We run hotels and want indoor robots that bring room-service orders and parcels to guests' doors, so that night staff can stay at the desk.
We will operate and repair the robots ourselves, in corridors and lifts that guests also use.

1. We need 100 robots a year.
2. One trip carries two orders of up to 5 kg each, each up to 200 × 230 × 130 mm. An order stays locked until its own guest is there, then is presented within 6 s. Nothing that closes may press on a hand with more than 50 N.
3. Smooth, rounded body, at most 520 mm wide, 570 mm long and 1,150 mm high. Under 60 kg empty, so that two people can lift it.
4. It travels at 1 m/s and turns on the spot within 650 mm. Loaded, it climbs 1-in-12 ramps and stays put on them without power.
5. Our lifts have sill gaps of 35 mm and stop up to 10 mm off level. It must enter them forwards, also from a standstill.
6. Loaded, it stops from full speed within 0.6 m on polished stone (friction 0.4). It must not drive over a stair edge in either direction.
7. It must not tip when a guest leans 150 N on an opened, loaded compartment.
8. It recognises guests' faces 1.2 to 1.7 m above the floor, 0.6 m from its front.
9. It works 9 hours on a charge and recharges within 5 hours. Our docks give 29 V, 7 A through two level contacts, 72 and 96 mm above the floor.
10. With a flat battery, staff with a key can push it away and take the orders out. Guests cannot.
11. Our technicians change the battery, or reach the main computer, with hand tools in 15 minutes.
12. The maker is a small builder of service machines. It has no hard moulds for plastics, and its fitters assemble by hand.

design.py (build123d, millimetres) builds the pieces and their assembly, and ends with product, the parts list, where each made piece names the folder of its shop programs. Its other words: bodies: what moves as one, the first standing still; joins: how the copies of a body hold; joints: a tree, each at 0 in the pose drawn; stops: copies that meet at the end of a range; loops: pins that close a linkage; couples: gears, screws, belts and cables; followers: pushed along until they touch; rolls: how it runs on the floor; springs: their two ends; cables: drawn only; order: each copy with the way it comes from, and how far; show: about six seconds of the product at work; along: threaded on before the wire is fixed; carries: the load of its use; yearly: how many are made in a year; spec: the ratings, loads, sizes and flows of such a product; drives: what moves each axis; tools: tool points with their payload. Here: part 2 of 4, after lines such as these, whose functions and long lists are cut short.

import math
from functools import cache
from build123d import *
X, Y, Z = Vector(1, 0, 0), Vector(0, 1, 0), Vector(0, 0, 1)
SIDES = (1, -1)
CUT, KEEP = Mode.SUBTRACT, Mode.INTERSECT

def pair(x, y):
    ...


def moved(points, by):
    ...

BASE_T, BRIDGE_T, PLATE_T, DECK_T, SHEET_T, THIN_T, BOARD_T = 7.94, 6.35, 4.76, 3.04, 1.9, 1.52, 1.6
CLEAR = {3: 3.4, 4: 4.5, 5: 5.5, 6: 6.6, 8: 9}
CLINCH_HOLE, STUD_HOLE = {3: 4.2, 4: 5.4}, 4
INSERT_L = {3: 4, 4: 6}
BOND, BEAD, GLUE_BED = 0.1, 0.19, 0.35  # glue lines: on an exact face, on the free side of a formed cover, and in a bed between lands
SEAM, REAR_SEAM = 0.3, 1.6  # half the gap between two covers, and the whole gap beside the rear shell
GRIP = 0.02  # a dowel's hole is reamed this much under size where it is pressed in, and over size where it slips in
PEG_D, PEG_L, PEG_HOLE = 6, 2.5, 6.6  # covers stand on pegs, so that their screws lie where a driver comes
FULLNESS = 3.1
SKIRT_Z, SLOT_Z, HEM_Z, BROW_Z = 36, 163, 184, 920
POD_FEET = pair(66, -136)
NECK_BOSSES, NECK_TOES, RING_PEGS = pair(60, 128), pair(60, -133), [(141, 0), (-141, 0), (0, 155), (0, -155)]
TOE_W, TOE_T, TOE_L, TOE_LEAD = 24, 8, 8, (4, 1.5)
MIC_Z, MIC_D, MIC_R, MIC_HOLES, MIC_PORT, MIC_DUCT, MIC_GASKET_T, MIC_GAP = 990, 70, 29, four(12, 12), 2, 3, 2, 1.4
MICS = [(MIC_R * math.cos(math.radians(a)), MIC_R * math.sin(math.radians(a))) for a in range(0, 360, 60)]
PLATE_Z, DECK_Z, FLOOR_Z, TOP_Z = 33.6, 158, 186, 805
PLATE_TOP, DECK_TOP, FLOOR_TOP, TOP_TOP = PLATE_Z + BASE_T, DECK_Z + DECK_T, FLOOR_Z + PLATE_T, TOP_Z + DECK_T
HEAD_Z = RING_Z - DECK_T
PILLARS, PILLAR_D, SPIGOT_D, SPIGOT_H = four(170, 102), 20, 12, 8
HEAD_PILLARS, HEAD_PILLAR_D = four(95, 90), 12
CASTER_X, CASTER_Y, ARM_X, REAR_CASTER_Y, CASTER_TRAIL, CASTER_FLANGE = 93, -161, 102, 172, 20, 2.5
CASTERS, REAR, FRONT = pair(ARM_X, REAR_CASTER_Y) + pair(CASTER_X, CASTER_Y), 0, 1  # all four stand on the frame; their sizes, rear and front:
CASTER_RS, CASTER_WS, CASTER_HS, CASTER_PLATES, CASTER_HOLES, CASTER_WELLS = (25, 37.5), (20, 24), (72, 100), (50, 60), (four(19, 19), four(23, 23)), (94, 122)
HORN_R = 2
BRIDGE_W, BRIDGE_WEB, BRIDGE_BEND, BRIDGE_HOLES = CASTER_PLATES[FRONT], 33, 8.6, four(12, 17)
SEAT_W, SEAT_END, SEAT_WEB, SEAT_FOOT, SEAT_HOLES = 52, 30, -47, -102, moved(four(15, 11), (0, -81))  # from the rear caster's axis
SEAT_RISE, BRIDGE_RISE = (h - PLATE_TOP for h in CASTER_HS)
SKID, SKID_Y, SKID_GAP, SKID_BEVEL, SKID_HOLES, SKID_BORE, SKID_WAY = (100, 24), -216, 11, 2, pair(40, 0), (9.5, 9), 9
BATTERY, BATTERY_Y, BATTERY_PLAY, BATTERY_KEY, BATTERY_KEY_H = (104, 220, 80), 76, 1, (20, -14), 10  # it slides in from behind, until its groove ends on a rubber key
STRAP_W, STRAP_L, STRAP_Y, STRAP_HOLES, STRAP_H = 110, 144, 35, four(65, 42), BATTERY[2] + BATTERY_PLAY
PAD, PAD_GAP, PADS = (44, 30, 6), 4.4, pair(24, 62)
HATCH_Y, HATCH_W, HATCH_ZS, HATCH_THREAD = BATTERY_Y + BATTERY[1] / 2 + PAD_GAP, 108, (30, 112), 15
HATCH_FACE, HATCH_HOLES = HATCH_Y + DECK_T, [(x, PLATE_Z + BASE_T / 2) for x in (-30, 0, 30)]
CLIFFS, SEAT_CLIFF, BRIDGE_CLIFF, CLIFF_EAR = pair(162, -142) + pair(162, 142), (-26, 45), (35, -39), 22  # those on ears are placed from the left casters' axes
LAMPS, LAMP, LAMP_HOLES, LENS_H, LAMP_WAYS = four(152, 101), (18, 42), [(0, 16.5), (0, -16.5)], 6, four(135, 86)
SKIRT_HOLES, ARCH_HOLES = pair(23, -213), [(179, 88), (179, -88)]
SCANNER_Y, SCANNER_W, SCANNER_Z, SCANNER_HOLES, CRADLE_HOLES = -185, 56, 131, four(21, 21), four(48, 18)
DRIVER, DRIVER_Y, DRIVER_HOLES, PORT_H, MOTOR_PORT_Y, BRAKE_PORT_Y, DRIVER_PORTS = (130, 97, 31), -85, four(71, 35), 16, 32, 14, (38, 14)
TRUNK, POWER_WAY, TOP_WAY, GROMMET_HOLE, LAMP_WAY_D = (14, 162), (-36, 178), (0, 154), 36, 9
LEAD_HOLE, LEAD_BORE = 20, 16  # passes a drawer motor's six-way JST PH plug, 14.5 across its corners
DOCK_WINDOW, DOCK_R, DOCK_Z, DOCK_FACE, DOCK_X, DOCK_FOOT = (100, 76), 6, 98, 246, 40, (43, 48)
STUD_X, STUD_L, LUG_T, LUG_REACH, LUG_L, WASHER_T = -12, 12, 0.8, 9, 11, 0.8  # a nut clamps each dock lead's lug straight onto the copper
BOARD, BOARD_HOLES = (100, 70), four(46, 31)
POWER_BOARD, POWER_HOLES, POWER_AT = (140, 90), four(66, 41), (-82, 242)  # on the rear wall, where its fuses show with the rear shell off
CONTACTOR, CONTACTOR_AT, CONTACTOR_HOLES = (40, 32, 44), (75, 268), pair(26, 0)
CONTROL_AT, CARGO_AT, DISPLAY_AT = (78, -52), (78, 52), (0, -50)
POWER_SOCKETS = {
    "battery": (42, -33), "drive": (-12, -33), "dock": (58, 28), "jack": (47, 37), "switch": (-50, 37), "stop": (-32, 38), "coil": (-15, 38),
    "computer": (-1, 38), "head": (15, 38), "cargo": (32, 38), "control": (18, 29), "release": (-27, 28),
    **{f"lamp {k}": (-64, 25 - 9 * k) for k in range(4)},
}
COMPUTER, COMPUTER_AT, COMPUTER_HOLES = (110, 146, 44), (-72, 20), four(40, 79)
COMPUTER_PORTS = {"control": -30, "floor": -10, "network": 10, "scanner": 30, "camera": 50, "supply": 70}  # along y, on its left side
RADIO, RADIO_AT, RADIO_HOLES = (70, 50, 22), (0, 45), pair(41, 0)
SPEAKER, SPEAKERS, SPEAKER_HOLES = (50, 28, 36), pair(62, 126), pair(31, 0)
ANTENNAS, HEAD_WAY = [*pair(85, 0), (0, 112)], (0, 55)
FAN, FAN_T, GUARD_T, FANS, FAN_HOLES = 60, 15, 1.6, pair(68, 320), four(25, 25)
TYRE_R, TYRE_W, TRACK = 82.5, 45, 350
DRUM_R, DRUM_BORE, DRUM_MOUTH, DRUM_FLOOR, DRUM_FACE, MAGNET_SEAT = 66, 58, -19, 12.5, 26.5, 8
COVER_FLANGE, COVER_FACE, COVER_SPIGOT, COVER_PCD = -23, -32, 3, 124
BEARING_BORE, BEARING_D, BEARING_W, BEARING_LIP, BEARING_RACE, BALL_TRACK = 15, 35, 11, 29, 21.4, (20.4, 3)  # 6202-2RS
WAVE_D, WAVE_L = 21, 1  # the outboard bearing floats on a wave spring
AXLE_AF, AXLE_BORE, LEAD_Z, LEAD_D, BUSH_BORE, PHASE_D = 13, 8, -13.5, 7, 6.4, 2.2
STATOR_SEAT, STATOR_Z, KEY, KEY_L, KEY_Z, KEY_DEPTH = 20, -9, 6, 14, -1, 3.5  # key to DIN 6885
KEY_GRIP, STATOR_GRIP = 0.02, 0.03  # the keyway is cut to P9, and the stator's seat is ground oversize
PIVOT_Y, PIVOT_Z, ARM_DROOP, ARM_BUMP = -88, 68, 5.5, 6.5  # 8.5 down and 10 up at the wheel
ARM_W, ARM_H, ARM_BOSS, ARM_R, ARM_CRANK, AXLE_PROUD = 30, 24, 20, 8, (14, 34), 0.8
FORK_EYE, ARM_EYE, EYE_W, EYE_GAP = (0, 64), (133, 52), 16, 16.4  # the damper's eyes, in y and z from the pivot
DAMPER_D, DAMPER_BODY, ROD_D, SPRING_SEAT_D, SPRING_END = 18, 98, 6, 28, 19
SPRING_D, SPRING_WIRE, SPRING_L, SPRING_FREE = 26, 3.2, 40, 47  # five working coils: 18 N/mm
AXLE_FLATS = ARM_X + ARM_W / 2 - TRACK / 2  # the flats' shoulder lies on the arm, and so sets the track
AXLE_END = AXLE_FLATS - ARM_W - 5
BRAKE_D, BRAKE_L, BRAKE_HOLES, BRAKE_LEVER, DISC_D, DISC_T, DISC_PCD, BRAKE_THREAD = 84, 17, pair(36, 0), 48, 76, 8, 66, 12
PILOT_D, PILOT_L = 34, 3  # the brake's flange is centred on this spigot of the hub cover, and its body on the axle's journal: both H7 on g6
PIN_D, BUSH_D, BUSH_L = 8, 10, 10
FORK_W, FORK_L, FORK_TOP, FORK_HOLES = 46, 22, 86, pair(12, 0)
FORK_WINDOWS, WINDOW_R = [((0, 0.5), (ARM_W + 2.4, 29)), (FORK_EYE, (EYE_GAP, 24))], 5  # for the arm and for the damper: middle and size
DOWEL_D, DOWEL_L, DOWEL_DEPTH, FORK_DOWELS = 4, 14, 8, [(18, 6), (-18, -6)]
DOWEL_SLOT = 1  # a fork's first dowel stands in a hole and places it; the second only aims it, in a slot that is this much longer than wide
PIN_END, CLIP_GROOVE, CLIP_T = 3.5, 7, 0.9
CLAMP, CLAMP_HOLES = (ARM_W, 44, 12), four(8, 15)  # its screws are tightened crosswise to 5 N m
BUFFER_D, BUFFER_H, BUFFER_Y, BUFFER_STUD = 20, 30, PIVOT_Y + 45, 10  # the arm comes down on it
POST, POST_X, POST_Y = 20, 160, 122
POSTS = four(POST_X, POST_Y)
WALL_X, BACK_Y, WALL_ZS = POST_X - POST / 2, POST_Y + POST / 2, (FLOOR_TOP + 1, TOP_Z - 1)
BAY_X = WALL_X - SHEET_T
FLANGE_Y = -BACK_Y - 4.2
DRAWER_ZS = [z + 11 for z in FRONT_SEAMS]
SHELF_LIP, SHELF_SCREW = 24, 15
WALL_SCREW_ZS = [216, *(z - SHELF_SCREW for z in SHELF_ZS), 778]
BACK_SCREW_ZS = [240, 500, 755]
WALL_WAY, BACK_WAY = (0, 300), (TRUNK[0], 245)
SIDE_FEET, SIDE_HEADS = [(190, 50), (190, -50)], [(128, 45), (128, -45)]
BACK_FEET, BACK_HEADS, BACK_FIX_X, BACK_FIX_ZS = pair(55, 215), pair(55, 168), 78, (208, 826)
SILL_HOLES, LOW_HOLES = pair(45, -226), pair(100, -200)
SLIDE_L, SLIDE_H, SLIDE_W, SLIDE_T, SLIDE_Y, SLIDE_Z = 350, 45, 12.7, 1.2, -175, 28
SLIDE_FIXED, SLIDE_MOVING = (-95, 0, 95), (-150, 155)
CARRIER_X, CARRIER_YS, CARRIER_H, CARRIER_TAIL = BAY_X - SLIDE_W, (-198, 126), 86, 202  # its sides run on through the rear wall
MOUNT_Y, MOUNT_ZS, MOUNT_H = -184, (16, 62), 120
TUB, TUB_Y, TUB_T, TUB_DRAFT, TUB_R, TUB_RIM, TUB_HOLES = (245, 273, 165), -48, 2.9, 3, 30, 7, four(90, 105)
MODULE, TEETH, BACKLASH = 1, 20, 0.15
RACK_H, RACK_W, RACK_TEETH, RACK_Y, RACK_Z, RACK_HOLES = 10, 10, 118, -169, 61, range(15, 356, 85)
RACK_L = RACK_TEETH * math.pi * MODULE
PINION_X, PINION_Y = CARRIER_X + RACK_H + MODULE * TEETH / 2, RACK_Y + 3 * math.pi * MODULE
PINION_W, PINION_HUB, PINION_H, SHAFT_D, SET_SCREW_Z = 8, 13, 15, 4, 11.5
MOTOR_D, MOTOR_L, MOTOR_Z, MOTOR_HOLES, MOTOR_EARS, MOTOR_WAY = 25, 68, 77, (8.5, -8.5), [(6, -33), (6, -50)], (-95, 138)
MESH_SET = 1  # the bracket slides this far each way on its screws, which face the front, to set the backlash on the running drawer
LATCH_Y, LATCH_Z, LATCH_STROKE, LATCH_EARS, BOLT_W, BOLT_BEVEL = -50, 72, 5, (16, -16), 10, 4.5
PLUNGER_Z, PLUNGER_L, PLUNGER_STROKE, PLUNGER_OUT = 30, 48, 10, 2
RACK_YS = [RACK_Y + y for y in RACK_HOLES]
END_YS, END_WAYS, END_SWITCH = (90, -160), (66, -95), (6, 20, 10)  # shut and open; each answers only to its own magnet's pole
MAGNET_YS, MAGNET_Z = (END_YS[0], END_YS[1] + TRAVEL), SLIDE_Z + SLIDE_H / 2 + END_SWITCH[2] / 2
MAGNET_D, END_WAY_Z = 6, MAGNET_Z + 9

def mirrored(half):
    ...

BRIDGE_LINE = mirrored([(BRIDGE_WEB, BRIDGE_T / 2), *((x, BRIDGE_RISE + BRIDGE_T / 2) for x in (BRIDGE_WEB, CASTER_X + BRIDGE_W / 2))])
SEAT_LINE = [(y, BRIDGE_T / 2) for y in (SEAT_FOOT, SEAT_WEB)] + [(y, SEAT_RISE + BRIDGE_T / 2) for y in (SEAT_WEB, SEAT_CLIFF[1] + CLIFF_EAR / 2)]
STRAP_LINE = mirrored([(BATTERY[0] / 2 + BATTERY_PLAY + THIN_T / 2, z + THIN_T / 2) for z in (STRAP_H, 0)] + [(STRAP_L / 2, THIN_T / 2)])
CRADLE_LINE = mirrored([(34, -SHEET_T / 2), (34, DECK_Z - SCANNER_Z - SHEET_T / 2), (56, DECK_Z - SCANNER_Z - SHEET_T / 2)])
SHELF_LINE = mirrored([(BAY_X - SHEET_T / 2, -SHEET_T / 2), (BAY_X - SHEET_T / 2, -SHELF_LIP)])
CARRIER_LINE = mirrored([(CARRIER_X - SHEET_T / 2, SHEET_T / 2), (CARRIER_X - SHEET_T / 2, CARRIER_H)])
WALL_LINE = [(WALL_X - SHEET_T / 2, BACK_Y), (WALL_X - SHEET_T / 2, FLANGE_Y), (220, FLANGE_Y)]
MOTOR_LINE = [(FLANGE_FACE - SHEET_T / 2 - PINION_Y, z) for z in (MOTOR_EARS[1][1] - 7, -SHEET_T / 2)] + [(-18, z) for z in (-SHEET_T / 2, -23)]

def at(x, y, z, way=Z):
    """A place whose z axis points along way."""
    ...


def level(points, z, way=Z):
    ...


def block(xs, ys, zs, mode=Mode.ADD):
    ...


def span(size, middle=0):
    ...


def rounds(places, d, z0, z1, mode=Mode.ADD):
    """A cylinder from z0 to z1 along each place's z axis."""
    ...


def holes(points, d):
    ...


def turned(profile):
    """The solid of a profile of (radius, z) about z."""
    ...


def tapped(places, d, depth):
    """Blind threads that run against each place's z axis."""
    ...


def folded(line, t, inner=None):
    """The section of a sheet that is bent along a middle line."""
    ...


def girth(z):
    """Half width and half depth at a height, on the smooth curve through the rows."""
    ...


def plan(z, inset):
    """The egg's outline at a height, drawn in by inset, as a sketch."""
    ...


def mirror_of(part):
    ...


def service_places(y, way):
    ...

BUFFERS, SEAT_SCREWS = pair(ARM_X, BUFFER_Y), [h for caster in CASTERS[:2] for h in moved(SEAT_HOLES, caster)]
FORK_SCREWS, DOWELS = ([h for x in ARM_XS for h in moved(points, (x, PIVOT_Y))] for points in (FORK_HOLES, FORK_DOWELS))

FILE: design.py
DOWEL_HOLES, DOWEL_SLOTS, DOWEL_LINE = DOWELS[::2], DOWELS[1::2], math.degrees(math.atan2(FORK_DOWELS[0][1], FORK_DOWELS[0][0]))
BRIDGE_SCREWS, STRAP_SCREWS, DRIVER_SCREWS = moved(BRIDGE_HOLES, (0, CASTER_Y)), moved(STRAP_HOLES, (0, STRAP_Y)), moved(DRIVER_HOLES, (0, DRIVER_Y))
LAMP_SCREWS, SKID_SCREWS = [h for lamp in LAMPS for h in moved(LAMP_HOLES, lamp)], moved(SKID_HOLES, (0, SKID_Y))
CRADLE_SCREWS, CONTACTOR_SCREWS, POWER_SCREWS = moved(CRADLE_HOLES, (0, SCANNER_Y)), moved(CONTACTOR_HOLES, CONTACTOR_AT), moved(POWER_HOLES, POWER_AT)
SPEAKER_SCREWS = [h for speaker in SPEAKERS for h in moved(SPEAKER_HOLES, speaker)]


def both(points):
    """These points, and the same on the far side of the robot's axis."""
    return points + [(-x, -y) for x, y in points]


TOP_NUTS = both(SIDE_HEADS) + BACK_HEADS + POD_FEET + SPEAKER_SCREWS + moved(RADIO_HOLES, RADIO_AT)


@cache
def base_blank():
    with BuildPart() as p:
        with BuildSketch() as s:
            add(plan(PLATE_Z, 7))
            with Locations((0, HATCH_Y)):
                Rectangle(400, 100, align=(Align.CENTER, Align.MIN), mode=CUT)
            with Locations(*pair(194, 0)):  # wheels, and their brakes
                RectangleRounded(100, 158, 8, mode=CUT)
                RectangleRounded(158, BRAKE_D - 16, 6, mode=CUT)
            with Locations(*pair(ARM_X + 10, 0)):  # the axle clamps are reached from below
                RectangleRounded(58, 52, 6, mode=CUT)
            for x, y in CASTERS[:2]:  # wells, open to the edge
                SlotCenterPoint((x, y + 30), (x, y), CASTER_WELLS[REAR], mode=CUT)
            fillet([v for v in s.vertices() if abs(v.X) > ARM_X and v.Y > REAR_CASTER_Y + 1], HORN_R)  # the points beside them
            holes(CASTERS[2:], CASTER_WELLS[FRONT])
            with Locations(*pair(CASTER_X + 23, CASTER_Y - 59)):
                Rectangle(100, 100, mode=CUT)
            holes(PILLARS + FORK_SCREWS, CLEAR[6])
            holes(SKIRT_HOLES, CLEAR[4])
            holes(LAMP_WAYS, LAMP_WAY_D)
            for points, thread in (CLIFFS, 12), ([*BRIDGE_SCREWS, *SEAT_SCREWS, *BUFFERS, BATTERY_KEY], 6), (STRAP_SCREWS + SKID_SCREWS, 5), (both(ARCH_HOLES), 4), (LAMP_SCREWS, 3):
                holes(points, thread)
        extrude(amount=BASE_T)
    return p.part


def make_base_plate():
    with BuildPart() as p:
        add(base_blank())
        with BuildSketch():
            with Locations(*DOWEL_HOLES):
                Circle((DOWEL_D + GRIP) / 2)
            with Locations(*DOWEL_SLOTS):
                SlotCenterToCenter(DOWEL_SLOT, DOWEL_D + GRIP, rotation=DOWEL_LINE)
        extrude(amount=BASE_T, mode=CUT)
        tapped([at(x, HATCH_Y, z - PLATE_Z, Y) for x, z in HATCH_HOLES], 4, HATCH_THREAD)
    return p.part


BRIDGE_CLIFFS = pair(CASTER_X + BRIDGE_CLIFF[0], BRIDGE_CLIFF[1])
SEAT_CLIFFS = pair(ARM_X + SEAT_CLIFF[0], REAR_CASTER_Y + SEAT_CLIFF[1])


def make_caster_bridge():
    """Carries the front casters, and a cliff sensor on an ear beyond each."""
    with BuildPart() as p:
        extrude(Plane.XZ * folded(BRIDGE_LINE, BRIDGE_T, BRIDGE_BEND), BRIDGE_W / 2, both=True)
        with BuildSketch(Plane.XY.offset(BRIDGE_RISE)):
            for (x, y), (root, _) in zip(BRIDGE_CLIFFS, pair(CASTER_X, 0)):
                SlotCenterPoint(((x + root) / 2, y / 2), (x, y), CLIFF_EAR)
        extrude(amount=BRIDGE_T)
        rounds(level(BRIDGE_HOLES, 0), CLEAR[6], -1, 10, CUT)
        rounds(level([h for c in pair(CASTER_X, 0) for h in moved(CASTER_HOLES[FRONT], c)], BRIDGE_RISE), 5, -1, 10, CUT)
        rounds(level(BRIDGE_CLIFFS, BRIDGE_RISE), 12, -1, 10, CUT)
    return p.part


def make_caster_seat():
    """About the left rear caster's axis. It is cranked up from the base plate, and its ear holds a cliff sensor outside the wheel's swing."""
    with BuildPart() as p:
        extrude(Plane.YZ * folded(SEAT_LINE, BRIDGE_T, BRIDGE_BEND), SEAT_W, both=True)
        with BuildSketch() as s:
            Polygon(*mirrored([(SEAT_W / 2, SEAT_END), (SEAT_W / 2, SEAT_FOOT)])[::-1], align=None)
            fillet(s.vertices(), 5)
            SlotCenterPoint(Vector(SEAT_CLIFF) / 2, SEAT_CLIFF, CLIFF_EAR)
        extrude(amount=SEAT_RISE + BRIDGE_T, mode=KEEP)
        rounds(level(SEAT_HOLES, 0), CLEAR[6], -1, 10, CUT)
        rounds(level(CASTER_HOLES[REAR], SEAT_RISE), 5, -1, 10, CUT)
        rounds(level([SEAT_CLIFF], SEAT_RISE), 12, -1, 10, CUT)
    return p.part


def make_right_caster_seat():
    with BuildPart() as p:
        add(mirror_of(make_caster_seat()))
    return p.part


SKID_H, SKID_WAYS = PLATE_Z - SKID_GAP, moved(SKIRT_HOLES, (0, -SKID_Y))
SKID_SECTION = mirrored([(SKID[1] / 2 - SKID_BEVEL, 0), (SKID[1] / 2, SKID_BEVEL), (SKID[1] / 2, SKID_H)])


def make_skid():
    with BuildPart() as p:
        with BuildSketch(Plane.YZ):
            Polygon(*SKID_SECTION, align=None)
        extrude(amount=SKID[0] / 2, both=True)
        rounds(level(SKID_HOLES, 0), CLEAR[5], 0, SKID_H, CUT)
        rounds(level(SKID_HOLES, 0), SKID_BORE[0], 0, SKID_BORE[1], CUT)
        rounds(level(SKID_WAYS, 0), SKID_WAY, 0, SKID_H, CUT)  # the skirt's screws go in through these
    return p.part


def make_battery_hatch():
    """Stands behind the battery; drawn with the robot's z as its y."""
    with BuildPart() as p:
        with BuildSketch():
            with Locations((0, sum(HATCH_ZS) / 2)):
                RectangleRounded(HATCH_W, HATCH_ZS[1] - HATCH_ZS[0], 6)
            holes(HATCH_HOLES, CLEAR[4])
            holes(pair(DOCK_X, DOCK_Z), CLINCH_HOLE[4])
        extrude(amount=DECK_T)
    return p.part


def make_battery_strap():
    with BuildPart() as p:
        extrude(Plane.XZ * folded(STRAP_LINE, THIN_T), STRAP_W / 2, both=True)
        rounds(level(STRAP_HOLES, 0), CLEAR[5], -1, 5, CUT)
    return p.part


def make_battery_pad():
    """Foam on the battery's back. The hatch squeezes it by 27%, and so presses the battery against its key."""
    with BuildPart() as p:
        with BuildSketch():
            RectangleRounded(*PAD[:2], 5)
        extrude(amount=PAD[2])
    return p.part


PILLAR_L = DECK_Z - PLATE_TOP
PILLAR_PROFILE = [(0, 0), (PILLAR_D / 2 - 0.5, 0), (PILLAR_D / 2, 0.5), (PILLAR_D / 2, PILLAR_L), (SPIGOT_D / 2, PILLAR_L), (SPIGOT_D / 2, PILLAR_L + SPIGOT_H - 1), (SPIGOT_D / 2 - 1, PILLAR_L + SPIGOT_H), (0, PILLAR_L + SPIGOT_H)]
PILLAR_THREAD, HEAD_THREAD, POST_THREAD = 18, 12, 15
SPACER_L, SPACER_BORE = FLOOR_Z - DECK_TOP, SPIGOT_D + 0.2
HEAD_PILLAR_L = HEAD_Z - TOP_TOP


def make_pillar():
    with BuildPart() as p:
        add(turned(PILLAR_PROFILE))
        tapped([at(0, 0, 0, -Z), at(0, 0, PILLAR_L + SPIGOT_H)], 6, PILLAR_THREAD)
    return p.part


def make_spacer():
    """Sets the height of the scanner's slot."""
    with BuildPart() as p:
        with BuildSketch():
            Circle(PILLAR_D / 2)
            Circle(SPACER_BORE / 2, mode=CUT)
        extrude(amount=SPACER_L)
        chamfer(p.edges().filter_by(GeomType.CIRCLE).group_by(SortBy.RADIUS)[-1], 0.5)
    return p.part


def make_deck():
    with BuildPart() as p:
        with BuildSketch():
            add(plan(DECK_Z, 5))
            with Locations(*pair(180, 0)):  # wheels and brakes
                RectangleRounded(152, 160, 10, mode=CUT)
            with Locations((0, SCANNER_Y)):
                RectangleRounded(SCANNER_W + 3, SCANNER_W + 3, 6, mode=CUT)
            holes(PILLARS, SPIGOT_D + 0.4)
            holes([TRUNK, POWER_WAY], GROMMET_HOLE)
            holes(DRIVER_SCREWS + CRADLE_SCREWS, 3)
        extrude(amount=DECK_T)
    return p.part


def make_scanner_cradle():
    with BuildPart() as p:
        extrude(Plane.XZ * folded(CRADLE_LINE, SHEET_T), SCANNER_W / 2, both=True)
        rounds(level(SCANNER_HOLES, 0), CLEAR[3], -5, 1, CUT)
        rounds(level(CRADLE_HOLES, DECK_Z - SCANNER_Z), CLEAR[3], -5, 1, CUT)
    return p.part


def make_lamp_lens():
    with BuildPart() as p:
        with BuildSketch():
            RectangleRounded(*LAMP, 3)
        extrude(amount=LENS_H)
        chamfer(p.edges().group_by(Axis.Z)[-1], 0.8)
        block(span(LAMP[0] - 2.4), span(LAMP[1] - 16), (0, LENS_H - 1.2), CUT)
        block((0, LAMP[0]), span(7), (0, 4), CUT)  # for the lead
        rounds(level(LAMP_HOLES, 0), CLEAR[3], -1, LENS_H + 1, CUT)
    return p.part


def circuit_board(size, points):
    with BuildPart() as p:
        with BuildSketch():
            RectangleRounded(*size, 3)
            holes(points, 3.2)
        extrude(amount=BOARD_T)
    return p.part


def make_lamp_board():
    return circuit_board(LAMP, LAMP_HOLES)


def make_power_board():
    return circuit_board(POWER_BOARD, POWER_HOLES)


def make_control_board():
    return circuit_board(BOARD, BOARD_HOLES)


def make_cargo_board():
    return circuit_board(BOARD, BOARD_HOLES)


# ---------------------------------------------------------------- hub motor and suspension

LEAD_IN = 0.5
# The bearings' inner rings stand still, so they slip onto their journals, which are ground to g6; so does the brake
SEAT_R, PRESS_R, JOURNAL_R, COLLAR_R, SHANK_R = STATOR_SEAT / 2, (STATOR_SEAT + STATOR_GRIP) / 2, BEARING_BORE / 2 - 0.006, 12, 7.45
AXLE_TIP, WAVE_Z = DRUM_FLOOR + BEARING_W - 0.5, DRUM_FLOOR - WAVE_L
AXLE_OUTBOARD = [(JOURNAL_R - LEAD_IN, AXLE_TIP), (JOURNAL_R, AXLE_TIP - LEAD_IN), (JOURNAL_R, WAVE_Z), (PRESS_R - LEAD_IN, WAVE_Z), (PRESS_R, WAVE_Z - LEAD_IN), (PRESS_R, STATOR_Z), (COLLAR_R, STATOR_Z)]
AXLE_INBOARD = [(SHANK_R - LEAD_IN, AXLE_END), (SHANK_R, AXLE_END + LEAD_IN), (SHANK_R, AXLE_FLATS), (JOURNAL_R, AXLE_FLATS + 1), (JOURNAL_R, DRUM_MOUTH), (SEAT_R, DRUM_MOUTH), (SEAT_R, DRUM_MOUTH + 1), (COLLAR_R, DRUM_MOUTH + 1)]
AXLE_BORE_L = LEAD_Z + 3 - AXLE_END
POCKET_R, LIP_R = BEARING_D / 2 - 0.01, BEARING_LIP / 2  # N7, since the outer rings turn
DRUM_OUTSIDE = [(24, DRUM_FACE), (DRUM_R - 1, 20), (DRUM_R, 19), (DRUM_R, DRUM_MOUTH)]
DRUM_INSIDE = [(DRUM_BORE + LEAD_IN, DRUM_MOUTH), (DRUM_BORE, DRUM_MOUTH + LEAD_IN), (DRUM_BORE, MAGNET_SEAT), (53, MAGNET_SEAT), (53, DRUM_FLOOR), (POCKET_R + LEAD_IN, DRUM_FLOOR), (POCKET_R, DRUM_FLOOR + LEAD_IN), (POCKET_R, DRUM_FLOOR + BEARING_W), (LIP_R, DRUM_FLOOR + BEARING_W), (LIP_R, DRUM_FACE - 2)]
SPIGOT_R, SPIGOT_END, COVER_R = DRUM_BORE - 0.02, DRUM_MOUTH + COVER_SPIGOT, DRUM_R - 0.2
PILOT_R, PILOT_END = PILOT_D / 2 - 0.01, COVER_FACE - PILOT_L
COVER_OUTSIDE = [(PILOT_R - LEAD_IN, PILOT_END), (PILOT_R, PILOT_END + LEAD_IN), (PILOT_R, COVER_FACE), (DISC_D / 2 + 1, COVER_FACE), (56, COVER_FLANGE), (COVER_R, COVER_FLANGE)]
COVER_RIM = [(SPIGOT_R - LEAD_IN, SPIGOT_END), (SPIGOT_R, SPIGOT_END - LEAD_IN), (SPIGOT_R, DRUM_MOUTH), (COVER_R, DRUM_MOUTH)]
COVER_INSIDE = [(53, SPIGOT_END), (53, DRUM_MOUTH), (POCKET_R + LEAD_IN, DRUM_MOUTH), (POCKET_R, DRUM_MOUTH - LEAD_IN), (POCKET_R, DRUM_MOUTH - BEARING_W), (LIP_R, DRUM_MOUTH - BEARING_W), (LIP_R, PILOT_END)]
COVER_HOLES = [(COVER_PCD / 2 * math.cos(math.radians(a)), COVER_PCD / 2 * math.sin(math.radians(a))) for a in range(0, 360, 60)]
DISC_HOLES = [(x * DISC_PCD / COVER_PCD, y * DISC_PCD / COVER_PCD) for x, y in COVER_HOLES[::2]]
DRUM_THREAD, FORK_THREAD, ARM_THREAD = 10, 15, 14


def make_axle():
    """Stands still in the arm; the motor's leads leave through its bore."""
    with BuildPart() as p:
        add(turned([(0, AXLE_TIP), *AXLE_OUTBOARD, *reversed(AXLE_INBOARD), (AXLE_BORE / 2, AXLE_END), (AXLE_BORE / 2, AXLE_END + AXLE_BORE_L), (0, AXLE_END + AXLE_BORE_L + 0.3 * AXLE_BORE)]))
        for side in SIDES:
            block(span(20), (side * AXLE_AF / 2, side * 10), (AXLE_END, AXLE_FLATS), CUT)
        with BuildSketch(Plane((0, SEAT_R - KEY_DEPTH, KEY_Z), Z, Y)):
            SlotOverall(KEY_L - KEY_GRIP, KEY - KEY_GRIP)
        extrude(amount=KEY, mode=CUT)
        rounds([at(0, 0, LEAD_Z, Y)], LEAD_D, 0, 15, CUT)
    return p.part


def make_drum():
    with BuildPart() as p:
        add(turned([(0, DRUM_FACE), *DRUM_OUTSIDE, *DRUM_INSIDE, (0, DRUM_FACE - 2)]))
        tapped(level(COVER_HOLES, DRUM_MOUTH, -Z), 4, DRUM_THREAD)
    return p.part


def make_hub_cover():
    with BuildPart() as p:
        add(turned([*COVER_OUTSIDE, *reversed(COVER_RIM), *COVER_INSIDE]))
        rounds(level(COVER_HOLES, COVER_FLANGE), CLEAR[4], -1, DRUM_MOUTH - COVER_FLANGE, CUT)
        rounds(level(DISC_HOLES, COVER_FACE), CLEAR[4], -1, DRUM_MOUTH - COVER_FACE, CUT)
    return p.part


AXLE_AT = (-PIVOT_Y, TYRE_R - PIVOT_Z)  # from the pivot
GROOVE_W, GROOVE_TOP, ARM_LOW = 15.1, AXLE_AT[1] + AXLE_AF / 2, AXLE_AT[1] - AXLE_AF / 2 + AXLE_PROUD
ARM_THREADS, ARM_BRAKE_HOLES = moved(CLAMP_HOLES, (0, AXLE_AT[0])), moved(BRAKE_HOLES, AXLE_AT)
LUG_TOP, LUG_THROAT = ARM_EYE[1] + ARM_BOSS / 2, ARM_EYE[1] - 11


def arm_outline():
    """In y and z: the boss round the pivot, cranked up to the beam, and the lug for the damper."""
    r, (start, end), top = ARM_BOSS / 2, ARM_CRANK, ARM_LOW + ARM_H
    front, back = span(ARM_BOSS, ARM_EYE[0])
    with BuildSketch() as s:
        Polygon((-r, -r), (start, -r), (end, ARM_LOW), (back, ARM_LOW), (back, LUG_TOP), (front, LUG_TOP), (front, top), (end, top), (start, r), (-r, r), align=None)
        fillet(s.vertices(), ARM_R)
    return s.sketch


def make_arm():
    """About its pivot. The axle's flats stand proud of the groove, so that the clamp squeezes them."""
    with BuildPart() as p:
        with BuildSketch(Plane.YZ):
            add(arm_outline())
            Circle(BUSH_D / 2, mode=CUT)
            holes([ARM_EYE], PIN_D)
            holes(ARM_BRAKE_HOLES, CLEAR[4])
        extrude(amount=ARM_W / 2, both=True)
        block(span(ARM_W + 2), span(GROOVE_W, AXLE_AT[0]), (0, GROOVE_TOP), CUT)
        block(span(EYE_GAP), span(2 * ARM_BOSS, ARM_EYE[0]), (LUG_THROAT, LUG_TOP), CUT)
        tapped(level(ARM_THREADS, ARM_LOW, -Z), 6, ARM_THREAD)
    return p.part


def make_axle_clamp():
    with BuildPart() as p:
        Box(*CLAMP, align=(Align.CENTER, Align.CENTER, Align.MAX))
        rounds(level(CLAMP_HOLES, 0), CLEAR[6], -CLAMP[2] - 1, 1, CUT)
    return p.part


FORK_H, FORK_R = PIVOT_Z - PLATE_TOP, 10
DOWEL_PILOT = DOWEL_D - 0.2, DOWEL_DEPTH + 1.5


def make_fork():
    """About its pivot; it holds the arm below and the damper above. Two dowels aim it, and so the wheel."""
    (pilot, deep), r = DOWEL_PILOT, (DOWEL_D - GRIP) / 2
    seat = turned([(0, 0), (r, 0), (r, DOWEL_DEPTH), (pilot / 2, DOWEL_DEPTH), (pilot / 2, deep), (0, deep + 0.3 * pilot)])
    with BuildPart() as p:
        with BuildSketch(Plane.YZ) as s:
            with Locations((0, FORK_TOP)):
                Rectangle(FORK_L, FORK_H + FORK_TOP, align=(Align.CENTER, Align.MAX))
            fillet(s.vertices().group_by(Axis.Y)[-1], FORK_R)
            holes([(0, 0), FORK_EYE], PIN_D)
        extrude(amount=FORK_W / 2, both=True)
        with BuildSketch(Plane.XZ):
            for middle, size in FORK_WINDOWS:
                with Locations(middle):
                    RectangleRounded(*size, WINDOW_R)
        extrude(amount=FORK_L, both=True, mode=CUT)
        tapped(level(FORK_HOLES, -FORK_H, -Z), 6, FORK_THREAD)
        add([place * seat for place in level(FORK_DOWELS, -FORK_H)], mode=CUT)
    return p.part


PIN_R, CLIP_PLAY = PIN_D / 2 - 0.015, 0.1


def pin(width):
    """Through a piece that wide, with a clip at each end."""
    with BuildPart() as p:
        Cylinder(PIN_R, width + 2 * PIN_END)
        chamfer(p.edges().filter_by(GeomType.CIRCLE), LEAD_IN)
        for side in SIDES:  # grooves to DIN 6799
            with BuildSketch(Plane.XY.offset(side * (width / 2 + CLIP_PLAY))):
                Circle(PIN_D)
                Circle(CLIP_GROOVE / 2, mode=CUT)
            extrude(amount=side * (CLIP_T + 0.05), mode=CUT)
    return p.part


def make_pivot_pin():
    return pin(FORK_W)


def make_damper_pin():
    return pin(ARM_W)


def sleeve(d, bore, z0, z1):
    with BuildPart() as p:
        with BuildSketch(Plane.XY.offset(z0)):
            Circle(d / 2)
            Circle(bore / 2, mode=CUT)
        extrude(amount=z1 - z0)
    return p.part


# ---------------------------------------------------------------- body frame


def make_floor():
    with BuildPart() as p:
        with BuildSketch():
            add(plan(FLOOR_Z, 4))
            holes(PILLARS + POSTS, CLEAR[6])
            holes([TRUNK, POWER_WAY], GROMMET_HOLE)
            with Locations((0, -122)), GridLocations(16, 0, 13, 1):  # cooling air comes in from the scanner's slot
                SlotOverall(44, 7, rotation=90, mode=CUT)
            holes(moved(BOARD_HOLES, CONTROL_AT) + moved(BOARD_HOLES, CARGO_AT), CLINCH_HOLE[3])
            holes(both(SIDE_FEET) + LOW_HOLES, PEG_HOLE)
            holes(moved(COMPUTER_HOLES, COMPUTER_AT) + BACK_FEET + SILL_HOLES, 4)
        extrude(amount=PLATE_T)
    return p.part


POST_L = TOP_Z - FLOOR_TOP


def make_post():
    with BuildPart() as p:
        with BuildSketch():
            Rectangle(POST, POST)
        extrude(amount=POST_L)
        tapped([at(0, 0, 0, -Z), at(0, 0, POST_L)], 6, POST_THREAD)
        rounds([at(0, 0, z - FLOOR_TOP, X) for z in WALL_SCREW_ZS] + [at(0, 0, z - FLOOR_TOP, Y) for z in BACK_SCREW_ZS], 5, -POST, POST, CUT)
    return p.part


def on_drawers(ys, h):
    """Points (y, z) at that height on both drawers, the lower one's first."""
    return [(y, z + h) for z in DRAWER_ZS for y in ys]


WALL_SCREWS = [(y, z) for z in WALL_SCREW_ZS for y in (POST_Y, -POST_Y)]
MOTOR_NUTS = [h for z in DRAWER_ZS for h in moved(MOTOR_EARS, (PINION_X, z + MOTOR_Z))]
LATCH_NUTS = on_drawers([LATCH_Y + y for y in LATCH_EARS], LATCH_Z)
FAN_NUTS = [h for fan in FANS for h in moved(FAN_HOLES, fan)]


def wall(cuts):
    """A side of the bays; its flange closes the room between it and the shell."""
    heights = [WALL_ZS[0] + (WALL_ZS[1] - WALL_ZS[0]) * k / 8 for k in range(9)]
    edge = [((a - 8) * (1 - (-FLANGE_Y / (b - 8)) ** FULLNESS) ** (1 / FULLNESS), z) for z in heights for a, b in [girth(z)]]
    with BuildPart() as p:
        extrude(Plane.XY.offset(WALL_ZS[0]) * folded(WALL_LINE, SHEET_T), WALL_ZS[1] - WALL_ZS[0], dir=Z)
        with BuildSketch(Plane.XZ):
            with BuildLine():
                Spline(*edge)
                Polyline(edge[-1], (250, WALL_ZS[1]), (250, WALL_ZS[0]), edge[0])
            make_face()
        extrude(amount=200, mode=CUT)
        for points, d in (WALL_SCREWS, CLEAR[5]), (on_drawers(SLIDE_FIXED, SLIDE_Z), CLINCH_HOLE[4]), ([WALL_WAY], GROMMET_HOLE), *cuts:
            rounds([at(WALL_X, y, z, X) for y, z in points], d, -3, 1, CUT)
        rounds(service_places(FLANGE_Y, Y)[:1], CLINCH_HOLE[4], -2, 2, CUT)
    return p.part


def make_left_wall():
    with BuildPart() as p:
        add(wall([(on_drawers(MOTOR_WAY[:1], MOTOR_WAY[1]), LEAD_HOLE)]))
        rounds([at(x, FLANGE_Y, z, Y) for x, z in MOTOR_NUTS], CLINCH_HOLE[3], -2, 2, CUT)
    return p.part

def make_right_wall():
    with BuildPart() as p:
        add(mirror_of(wall([(LATCH_NUTS, CLINCH_HOLE[3]), (on_drawers(END_WAYS, END_WAY_Z), LEAD_HOLE)])))
        with BuildSketch(Plane.YZ.offset(-WALL_X)):  # for the bolts
            with Locations(*on_drawers([LATCH_Y], LATCH_Z)):
                RectangleRounded(BOLT_W + 2, BOLT_W + 2, 1)
        extrude(amount=3, mode=CUT)
    return p.part


def make_rear_wall():
    """Drawn with the robot's z as its y."""
    with BuildPart() as p:
        with BuildSketch():
            with Locations((0, sum(WALL_ZS) / 2)):
                RectangleRounded(2 * POST_X + POST - 2, WALL_ZS[1] - WALL_ZS[0], 5)
            holes([h for z in BACK_SCREW_ZS for h in pair(POST_X, z)], CLEAR[5])
            for x, z in FANS:  # grilles
                for offset_z in range(-24, 25, 8):
                    with Locations((x, z + offset_z)):
                        SlotOverall(2 * math.sqrt((FAN / 2 - 2) ** 2 - offset_z**2), 5.5, mode=CUT)
            holes(FAN_NUTS + CONTACTOR_SCREWS, CLINCH_HOLE[4])
            holes(POWER_SCREWS, CLINCH_HOLE[3])
            holes([BACK_WAY], GROMMET_HOLE)
            holes(on_drawers([0], PLUNGER_Z), 12.4)
            with Locations(*on_drawers([side * (BAY_X - 9) for side in SIDES], CARRIER_H / 2 + 2)):  # the drawers' tails pass through
                RectangleRounded(21, CARRIER_H + 2, 2, mode=CUT)
        extrude(amount=SHEET_T)
    return p.part


def make_shelf():
    with BuildPart() as p:
        extrude(Plane.XZ * folded(SHELF_LINE, SHEET_T), BACK_Y - 0.5, both=True)
        with BuildSketch():  # the nose reaches forward to the fronts
            with BuildLine():
                nose = ThreePointArc((-140, -205), (0, -234), (140, -205))
                Polyline(nose @ 1, (140, -BACK_Y + 1), (-140, -BACK_Y + 1), nose @ 0)
            make_face()
        extrude(amount=-SHEET_T)
        rounds([at(0, y, -SHELF_SCREW, X) for y in (POST_Y, -POST_Y)], CLEAR[5], -200, 200, CUT)
    return p.part


def make_top_deck():
    with BuildPart() as p:
        with BuildSketch():
            add(plan(TOP_TOP, 5.5))
            holes(POSTS, CLEAR[6])
            holes(HEAD_PILLARS, CLEAR[5])
            holes([TOP_WAY], GROMMET_HOLE)
            holes(moved(BOARD_HOLES, DISPLAY_AT), CLINCH_HOLE[3])
            holes(TOP_NUTS, CLINCH_HOLE[4])
        extrude(amount=DECK_T)
    return p.part


def make_head_pillar():
    with BuildPart() as p:
        Cylinder(HEAD_PILLAR_D / 2, HEAD_PILLAR_L, align=(Align.CENTER, Align.CENTER, Align.MIN))
        chamfer(p.edges().filter_by(GeomType.CIRCLE), LEAD_IN)
        tapped([at(0, 0, 0, -Z), at(0, 0, HEAD_PILLAR_L)], 5, HEAD_THREAD)
    return p.part


def make_head_plate():
    with BuildPart() as p:
        with BuildSketch():
            add(plan(BROW_Z, 4))
            holes(HEAD_PILLARS, CLEAR[5])
            holes(NECK_BOSSES, CLEAR[4])
            holes(both(SIDE_HEADS), 9)  # a driver reaches the side shells' screws
            holes([HEAD_WAY], GROMMET_HOLE)
            with Locations(*moved(NECK_TOES, (0, (TOE_T + TOE_L) / 2 + SEAM))):
                RectangleRounded(TOE_W + 1, TOE_T + TOE_L + 4 * SEAM, 0.4, mode=CUT)
        extrude(amount=DECK_T)
    return p.part


# ---------------------------------------------------------------- drawers


def make_carrier():
    with BuildPart() as p:
        extrude(Plane.XZ.offset(-CARRIER_YS[0]) * folded(CARRIER_LINE, SHEET_T), CARRIER_TAIL - CARRIER_YS[0], dir=Y)
        block(span(400), (CARRIER_YS[1], CARRIER_TAIL), (0, 6), CUT)
        with BuildSketch():
            with Locations((0, TUB_Y)):
                RectangleRounded(150, 200, 25)
        extrude(amount=SHEET_T, mode=CUT)
        rounds(level(moved(TUB_HOLES, (0, TUB_Y)), 0), CLINCH_HOLE[4], -1, 5, CUT)
        rounds([at(0, y, SLIDE_Z, X) for y in SLIDE_MOVING], CLINCH_HOLE[4], -200, 200, CUT)
        rounds([at(0, MOUNT_Y, z, X) for z in MOUNT_ZS], CLEAR[4], -200, 200, CUT)
        rounds([at(0, y, RACK_Z, X) for y in RACK_YS], CLEAR[3], 0, 200, CUT)
        rounds([at(0, y, MAGNET_Z, -X) for y in MAGNET_YS], MAGNET_D + 2 * BOND, 0, 200, CUT)
        with BuildSketch(Plane.YZ):  # for the bolt, with room for the slides' play and sag; the rear edge is the catch
            with Locations((LATCH_Y - 0.5, LATCH_Z)):
                RectangleRounded(BOLT_W + 2, BOLT_W + 3, 1)
        extrude(amount=-200, mode=CUT)
    return p.part


def tub_body(inset, height):
    with BuildPart() as p:
        with BuildSketch(Plane.XY.offset(inset)):
            RectangleRounded(TUB[0] - 2 * inset, TUB[1] - 2 * inset, TUB_R - inset)
        extrude(amount=height - inset, taper=-TUB_DRAFT)
        fillet(p.edges().group_by(Axis.Z)[0], 12 - inset)
    return p.part


TUB_GROWTH = TUB[2] * math.tan(math.radians(TUB_DRAFT)) + TUB_RIM


def tub_rim():
    with BuildSketch() as s:
        RectangleRounded(TUB[0] + 2 * TUB_GROWTH, TUB[1] + 2 * TUB_GROWTH, TUB_R + TUB_GROWTH)
    return s.sketch


def make_tub():
    with BuildPart() as p:
        add(tub_body(0, TUB[2] - 1))
        extrude(Plane.XY.offset(TUB[2]) * tub_rim(), -TUB_T)
        fillet(p.faces().filter_by(Plane.XY).sort_by(Axis.Z)[1].inner_wires()[0].edges(), 1.2)
        add(tub_body(TUB_T, TUB[2] + 1), mode=CUT)
        rounds(level(TUB_HOLES, 0), CLEAR[4], -1, 5, CUT)
    return p.part


PRESSURE = math.radians(20)
RACK_SEAT = 4, INSERT_L[3] + 1.5  # drilled for the inserts


def make_rack():
    """Along y from 0, with its back at x = 0 and a gap's middle at each whole pitch."""
    pitch, slope = math.pi * MODULE, math.tan(PRESSURE)
    half = pitch / 4 + BACKLASH / 2
    with BuildPart() as p:
        block((0, RACK_H + MODULE), (0, RACK_L), span(RACK_W))
        with BuildSketch():
            with Locations(*[(RACK_H, k * pitch) for k in range(RACK_TEETH + 1)]):
                Polygon(*[(h * MODULE, side * (half + h * MODULE * slope)) for h, side in ((-1.25, -1), (1.2, -1), (1.2, 1), (-1.25, 1))], align=None)
        extrude(amount=RACK_W, both=True, mode=CUT)
        seat = turned([(0, 0), (RACK_SEAT[0] / 2, 0), (RACK_SEAT[0] / 2, RACK_SEAT[1]), (0, RACK_SEAT[1] + 0.3 * RACK_SEAT[0])])
        add([at(0, y, 0, X) * seat for y in RACK_HOLES], mode=CUT)
    return p.part


def make_pinion():
    """A tooth points along x."""
    r = MODULE * TEETH / 2
    base, root = r * math.cos(PRESSURE), r - 1.25 * MODULE
    involute = lambda angle: math.tan(angle) - angle
    half = lambda radius: math.pi / (2 * TEETH) + involute(PRESSURE) - involute(math.acos(min(base / radius, 1)))
    flank = lambda side, *radii: [(q * math.cos(half(q)), side * q * math.sin(half(q))) for q in radii]
    with BuildPart() as p:
        with BuildSketch():
            with BuildLine(mode=Mode.PRIVATE) as tooth:
                for side in SIDES:
                    Line(*flank(side, root - 0.2, base))
                    ThreePointArc(*flank(side, base, r + 0.1, r + MODULE))
                for q in root - 0.2, r + MODULE:
                    Line(*flank(1, q), *flank(-1, q))
            Circle(root)
            with PolarLocations(0, TEETH):
                add(Face(Wire(tooth.edges())))
        extrude(amount=PINION_W)
        rounds([at(0, 0, 0)], PINION_HUB, PINION_W, PINION_H)
        rounds([at(0, 0, 0)], SHAFT_D, -1, PINION_H + 1, CUT)
        rounds([at(0, 0, SET_SCREW_Z, X)], 3, 0, PINION_HUB, CUT)
    return p.part


def make_motor_bracket():
    """About the motor's face. Its long leg stands on the wall's flange, and its short one guards the pinion."""
    with BuildPart() as p:
        extrude(Plane.YZ.offset(WALL_X - 1 - PINION_X) * folded(MOTOR_LINE, SHEET_T), 21, dir=X)
        rounds([at(0, 0, 0)], 7.2, -3, 1, CUT)
        rounds([at(0, y, 0) for y in MOTOR_HOLES], CLEAR[3], -3, 1, CUT)
        with BuildSketch(Plane.XZ):
            with Locations(*MOTOR_EARS):
                SlotCenterToCenter(2 * MESH_SET, CLEAR[3])
        extrude(amount=-40, mode=CUT)
    return p.part


# ---------------------------------------------------------------- bought parts

CAP_HEADS = {3: (5.5, 2.5), 4: (7, 3), 5: (8.5, 4), 6: (10, 5)}
BUTTON_HEADS = {3: (5.7, 1.65, 2), 4: (7.6, 2.2, 2.5), 5: (9.5, 2.75, 3)}


def hexagon(af, z0, z1, mode=Mode.ADD):
    corners = [(af / math.sqrt(3) * math.cos(a), af / math.sqrt(3) * math.sin(a), z0) for a in (k * math.pi / 3 for k in range(6))]
    extrude(Face(Wire.make_polygon(corners)), z1 - z0, dir=Z, mode=mode)


@cache
def cap_screw(d, length):
    head, key = CAP_HEADS[d]
    with BuildPart() as p:
        add(turned([(0, -length), (0.4 * d, -length), (d / 2, 0.1 * d - length), (d / 2, 0), (head / 2, 0), (head / 2, 0.9 * d), (head / 2 - 0.1 * d, d), (0, d)]))
        hexagon(key, 0.45 * d, d, CUT)
    return p.part


@cache
def button_screw(d, length):
    head, h, key = BUTTON_HEADS[d]
    with BuildPart() as p:
        add(turned([(0, -length), (0.4 * d, -length), (d / 2, 0.1 * d - length), (d / 2, 0), (head / 2, 0), (head / 2, 0.15 * h), (0.45 * head, 0.4 * h), (0.22 * head, h), (0, h)]))
        hexagon(key, 0.4 * h, h, CUT)
    return p.part


def make_set_screw():
    with BuildPart() as p:
        add(turned([(0, -4), (1.15, -4), (1.5, -3.64), (1.5, 0), (0, 0)]))
        hexagon(1.5, -1.5, 0, CUT)
    return p.part


def nut(d, af, h, collar=0):
    with BuildPart() as p:
        hexagon(af, 0, h)
        if collar:
            rounds([at(0, 0, 0)], af - 1.5, h, h + collar)
        rounds([at(0, 0, 0)], d, -1, h + collar + 1, CUT)
    return p.part


@cache
def clinch_nut(d):
    body, h = {3: (6.3, 1.5), 4: (7.9, 2)}[d]
    return turned([(d / 2, -0.9), (CLINCH_HOLE[d] / 2, -0.9), (CLINCH_HOLE[d] / 2, 0), (body / 2, 0), (body / 2, h), (d / 2, h)])


def make_clip():
    with BuildPart() as p:
        add(sleeve(14, CLIP_GROOVE, 0, CLIP_T))
        block((0, 8), span(5.8), (-1, 2), CUT)
    return p.part


def make_dowel():
    with BuildPart() as p:
        Cylinder(DOWEL_D / 2, DOWEL_L, align=(Align.CENTER, Align.CENTER, Align.MIN))
        chamfer(p.edges().filter_by(GeomType.CIRCLE), 0.4)
    return p.part


def buffer(height):
    return turned([(0, -BUFFER_STUD), (3, -BUFFER_STUD), (3, 0), (BUFFER_D / 2, 0), (BUFFER_D / 2, height), (0, height)])


def make_brake():
    """The coil and its springs, with the lever and the abutment for a release cable on top; drawn about the wheel."""
    zs = (AXLE_FLATS, AXLE_FLATS + BRAKE_L)
    with BuildPart() as p:
        add(sleeve(BRAKE_D, BEARING_BORE, *zs))
        rounds([at(0, 0, zs[1])], 30.2, -8, 0, CUT)
        block(span(36), (30, BRAKE_LEVER + 5), span(9, sum(zs) / 2))
        rounds(level(BRAKE_HOLES, AXLE_FLATS), 4, 0, BRAKE_THREAD, CUT)
    return p.part


def make_brake_disc():
    """The flange on the hub cover, with the splined hub that turns the brake's friction disc."""
    with BuildPart() as p:
        add(sleeve(DISC_D, 18, COVER_FACE - DISC_T, COVER_FACE))
        add(sleeve(30, 18, AXLE_FLATS + BRAKE_L - 7, COVER_FACE - DISC_T))
        rounds([at(0, 0, COVER_FACE)], PILOT_D, -PILOT_L - 0.5, 0, CUT)
        rounds(level(DISC_HOLES, COVER_FACE), 4, -DISC_T, 0, CUT)
    return p.part


def damper_length(swing=0):
    """Between its eyes, with the arm swung up by so many degrees."""
    return (Vector(0, *ARM_EYE).rotate(Axis.X, swing) - Vector(0, *FORK_EYE)).length


DAMPER_L = damper_length()
DAMPER_RANGE = [damper_length(swing) - DAMPER_L for swing in (ARM_BUMP, -ARM_DROOP)]
SPRING_ZS = (DAMPER_L - SPRING_END - SPRING_L, DAMPER_L - SPRING_END)


def damper_eye(z):
    rounds([at(0, 0, z, X)], 16, *span(12))
    rounds([at(0, 0, z, X)], 12, *span(EYE_W))
    rounds([at(0, 0, z, X)], PIN_D + 0.04, *span(EYE_W), CUT)


def make_damper():
    """The oil cylinder along z from its eye, with the collar that sets the spring."""
    r, collar, gland = DAMPER_D / 2, SPRING_ZS[0], DAMPER_BODY - 8
    with BuildPart() as p:
        add(turned([(0, 5), (5, 5), (5, 20), (r, 24), (r, DAMPER_BODY), (ROD_D / 2 + 0.03, DAMPER_BODY), (ROD_D / 2 + 0.03, gland), (r - 2, gland), (r - 2, 28), (0, 28)]))
        add(sleeve(SPRING_SEAT_D, DAMPER_D - 1, collar - 6, collar))
        damper_eye(0)
    return p.part


def make_damper_rod():
    """With its piston, the bump rubber that ends the arm's rise, and the spring's seat."""
    seat = SPRING_ZS[1]
    with BuildPart() as p:
        for d, z0, z1 in (DAMPER_D - 4.1, 60, 66), (ROD_D, 66, seat), (14, DAMPER_BODY - DAMPER_RANGE[0], seat), (DAMPER_D + 1, seat - 3, seat), (SPRING_SEAT_D, seat, seat + 4), (10, seat, DAMPER_L - 5):
            rounds([at(0, 0, 0)], d, z0, z1)
        damper_eye(DAMPER_L)
    return p.part


def make_lug():
    """A ring terminal about its stud, with the barrel bent up beside the nut."""
    with BuildPart() as p:
        with BuildSketch():
            SlotCenterPoint((LUG_REACH / 2 - 1, 0), (0, 0), 9)
            Circle(4.3 / 2, mode=CUT)
        extrude(amount=LUG_T)
        rounds([at(LUG_REACH, 0, 0)], 4.5, 0, LUG_L)
    return p.part


def make_inner_ring():
    with BuildPart() as p:
        add(sleeve(BEARING_RACE, BEARING_BORE, 0, BEARING_W))
        add(sleeve(BEARING_D, BALL_TRACK[0], *span(BALL_TRACK[1], BEARING_W / 2)), mode=CUT)
    return p.part


def make_outer_ring():
    """With its seals, and its row of balls as a ridge."""
    with BuildPart() as p:
        add(sleeve(BEARING_D, BEARING_RACE + 0.1, 0, BEARING_W))
        add(sleeve(BEARING_LIP, BALL_TRACK[0] + 0.1, *span(BALL_TRACK[1] - 0.1, BEARING_W / 2)))
    return p.part


def make_bush():
    return turned([(PIN_D / 2 + 0.02, 1), (7.5, 1), (7.5, 0), (BUSH_D / 2, 0), (BUSH_D / 2, 1.5 - BUSH_L), (BUSH_D / 2 - 0.4, 1 - BUSH_L), (PIN_D / 2 + 0.02, 1 - BUSH_L)])


def grommet(hole, bore, t):
    """On a sheet from z = 0 to t."""
    lip = hole / 2 + 2
    return turned([(bore / 2, -1.5), (lip, -1.5), (lip, 0), (hole / 2, 0), (hole / 2, t), (lip, t), (lip, t + 1.5), (bore / 2, t + 1.5)])


def make_axle_grommet():
    return turned([(BUSH_BORE / 2, -2), (6, -2), (6, 0), (AXLE_BORE / 2, 0), (AXLE_BORE / 2, 6), (BUSH_BORE / 2, 6)])


def make_key():
    with BuildPart() as p:
        with BuildSketch(Plane((0, SEAT_R - KEY_DEPTH, KEY_Z), Z, Y)):
            SlotOverall(KEY_L, KEY)
        extrude(amount=KEY)
    return p.part


def make_stator():
    """27 wound teeth on a keyed hub."""
    with BuildPart() as p:
        add(turned([(SEAT_R, STATOR_Z), (31, STATOR_Z), (31, -11.5), (34, -11.5), (34, 6.5), (SEAT_R, 6.5)]))
        with BuildSketch(Plane.XY.offset(-11.5)):
            with PolarLocations(42, 27):
                Rectangle(18, 4)
            with PolarLocations(50.2, 27):
                Rectangle(2, 9.6)
        extrude(amount=18)
        with BuildSketch(Plane.XY.offset(-15.5)):
            with PolarLocations(42, 27):
                Rectangle(12.5, 7.4)
        extrude(amount=26)
        block(span(KEY + 0.05), (0, SEAT_R + 2.8), span(40), CUT)
    return p.part


def make_magnet_ring():
    with BuildPart() as p:
        with BuildSketch(Plane.XY.offset(MAGNET_SEAT)):
            Circle(DRUM_BORE - 0.05)
            Circle(54.5, mode=CUT)
            with PolarLocations(53.4, 30):
                Rectangle(2.8, 9.8)
        extrude(amount=-21)
    return p.part


def make_encoder_head():
    with BuildPart() as p:
        add(sleeve(60, 40, DRUM_MOUTH + 3, DRUM_MOUTH + 4.6))
        with PolarLocations(25, 3) as feet:
            places = feet.locations
        rounds(places, 6, DRUM_MOUTH + 4, STATOR_Z)
    return p.part


def make_tyre():
    with BuildPart() as p:
        with BuildSketch(Plane.XZ) as s:
            with Locations((DRUM_R + 0.02, 0)):
                Rectangle(TYRE_R - DRUM_R - 0.02, TYRE_W, align=(Align.MIN, Align.CENTER))
            fillet(s.vertices().group_by(Axis.X)[-1], 9)
            with Locations((TYRE_R, 0)), GridLocations(0, 9, 1, 3):
                Rectangle(4, 2.5, mode=CUT)
        revolve(axis=Axis.Z)
    return p.part


def caster_plate(end):
    """A rear or front caster's plate and fork are drawn about the middle of its mounting face, and its wheel about its own centre."""
    with BuildPart() as p:
        with BuildSketch():
            RectangleRounded(CASTER_PLATES[end], CASTER_PLATES[end], 5)
            holes(CASTER_HOLES[end], CLEAR[5])
        extrude(amount=-CASTER_FLANGE)
        rounds([at(0, 0, 0)], CASTER_WS[end] + 14, -8, -CASTER_FLANGE)
        rounds([at(0, 0, 0)], 10, -15, -8)
        rounds([at(0, 0, 0)], 16, -16.5, -14.1)
    return p.part


CASTER_AXLES = [at(0, CASTER_TRAIL, r - h, X) for r, h in zip(CASTER_RS, CASTER_HS)]


def caster_fork(end):
    half, low = CASTER_WS[end] / 2, CASTER_RS[end] - CASTER_HS[end] - 7
    with BuildPart() as p:
        add(sleeve(CASTER_WS[end] + 16, 10.1, -14, -8.05))
        for side in SIDES:
            with BuildSketch(Plane.YZ.offset(side * (half + 0.5))):
                Polygon((-12, -13), (CASTER_TRAIL - 5, low), (CASTER_TRAIL + 8, low), (CASTER_TRAIL + 8, -40), (12, -13), align=None)
            extrude(amount=side * 2)
        rounds([CASTER_AXLES[end]], 6, -half - 4, half + 4)
    return p.part


def caster_wheel(end):
    with BuildPart() as p:
        add(sleeve(2 * CASTER_RS[end], 6.1, *span(CASTER_WS[end])))
        fillet(p.edges().filter_by(GeomType.CIRCLE).group_by(SortBy.RADIUS)[-1], (3, 5)[end])
    return p.part


def make_caster_plate():
    return caster_plate(REAR)


def make_caster_fork():
    return caster_fork(REAR)


def make_caster_wheel():
    return caster_wheel(REAR)


def make_front_caster_plate():
    return caster_plate(FRONT)


def make_front_caster_fork():
    return caster_fork(FRONT)


def make_front_caster_wheel():
    return caster_wheel(FRONT)


BATTERY_SOCKETS = {"power": (POWER_AT[0] + POWER_SOCKETS["battery"][0], POWER_WAY[1] - 4), "data": (TRUNK[0] + 11, TRUNK[1])}
SOCKET_DEPTH = 8


def make_battery():
    """Two keyed sockets in its top and a grip in its back are reached with the hatch off."""
    back = BATTERY[1] / 2
    with BuildPart() as p:
        Box(*BATTERY, align=(Align.CENTER, Align.CENTER, Align.MIN))
        fillet(p.edges(), 3)
        for x, y in BATTERY_SOCKETS.values():
            block(span(10, x), span(16, y - BATTERY_Y), (BATTERY[2] - SOCKET_DEPTH, BATTERY[2]), CUT)
        block(span(60), (back - 20, back), (38, 56), CUT)
        block(span(60), (back - 20, back - 5), (56, 66), CUT)
        block(span(BUFFER_D + 2, BATTERY_KEY[0]), (-back, BATTERY_KEY[1] + BUFFER_D / 2 - BATTERY_Y), (0, BATTERY_KEY_H + 1), CUT)
    return p.part


def cased(size, points, fins=0, screw=4):
    """A unit in a case, on a flange with its fixing holes."""
    with BuildPart() as p:
        with BuildSketch():
            RectangleRounded(*(max(s, 2 * abs(c) + 10) for s, c in zip(size, points[0])), 3)
            holes(points, CLEAR[screw])
        extrude(amount=2)
        with BuildSketch():
            RectangleRounded(*size[:2], 2)
        extrude(amount=size[2])
        if fins:
            with BuildSketch(Plane.XY.offset(size[2])):
                with GridLocations(size[0] / (fins + 1), 0, fins, 1):
                    Rectangle(size[0] / (fins + 1) - 3, size[1] + 2)
            extrude(amount=-6, mode=CUT)
    return p.part


def keyed_sockets(places):
    """Shrouds on a case's side, each with a rib that lets its plug in one way only."""
    with BuildPart() as p:
        block(span(13), span(12), (-1, 3))
        block(span(11), span(10), (0, 3), CUT)
        block(span(2), (4, 5), (0, 3))
    add([place * p.part for place in places])


def make_wheel_driver():
    with BuildPart() as p:
        add(cased(DRIVER, DRIVER_HOLES, 11, 3))
        keyed_sockets([Plane((side * DRIVER[0] / 2, y, PORT_H), Y, X * side).location for side in SIDES for y in (MOTOR_PORT_Y, BRAKE_PORT_Y)])
        keyed_sockets([Plane((-x, DRIVER[1] / 2, PORT_H), X, Y).location for x in DRIVER_PORTS])
    return p.part


def make_computer():
    with BuildPart() as p:
        add(cased(COMPUTER, COMPUTER_HOLES, 11))
        keyed_sockets([Plane((COMPUTER[0] / 2, y - COMPUTER_AT[1], PORT_H), Y, X).location for y in COMPUTER_PORTS.values()])
    return p.part


def make_speaker():
    with BuildPart() as p:
        add(cased(SPEAKER, SPEAKER_HOLES))
        add(at(0, SPEAKER[1] / 2, SPEAKER[2] / 2 + 1, Y) * turned([(0, -6), (4, -6), (14, 0), (0, 0)]), mode=CUT)
    return p.part


def module_board(size, points, corner):
    """A bought board with its shield and sockets."""
    with BuildPart() as p:
        with BuildSketch():
            RectangleRounded(*size, corner)
            holes(points, 3.2)
        extrude(amount=BOARD_T)
        block(span(size[0] * 0.36), span(size[1] * 0.36), (BOARD_T, 8))
        for side in SIDES:
            block(span(size[0] * 0.3), (side * (size[1] / 2 - 12), side * (size[1] / 2 - 3)), (BOARD_T, 9))
    return p.part


def make_microphones():
    """They listen through the board."""
    with BuildPart() as p:
        with BuildSketch():
            Circle(MIC_D / 2)
            holes(MIC_HOLES, 3.2)
            holes(MICS, 1)
        extrude(amount=BOARD_T)
        block(span(14), span(14), (BOARD_T, 4))
        block(span(14), span(8, 22), (BOARD_T, 9))
    return p.part


def make_scanner():
    with BuildPart() as p:
        with BuildSketch():
            RectangleRounded(SCANNER_W, SCANNER_W, 6)
        extrude(amount=SLOT_Z - SCANNER_Z)
        add(turned([(0, SLOT_Z - SCANNER_Z), (26, SLOT_Z - SCANNER_Z), (24, HEM_Z - SCANNER_Z - 1), (0, HEM_Z - SCANNER_Z - 1)]))
        rounds(level(SCANNER_HOLES, 0), 3, 0, 6, CUT)
    return p.part
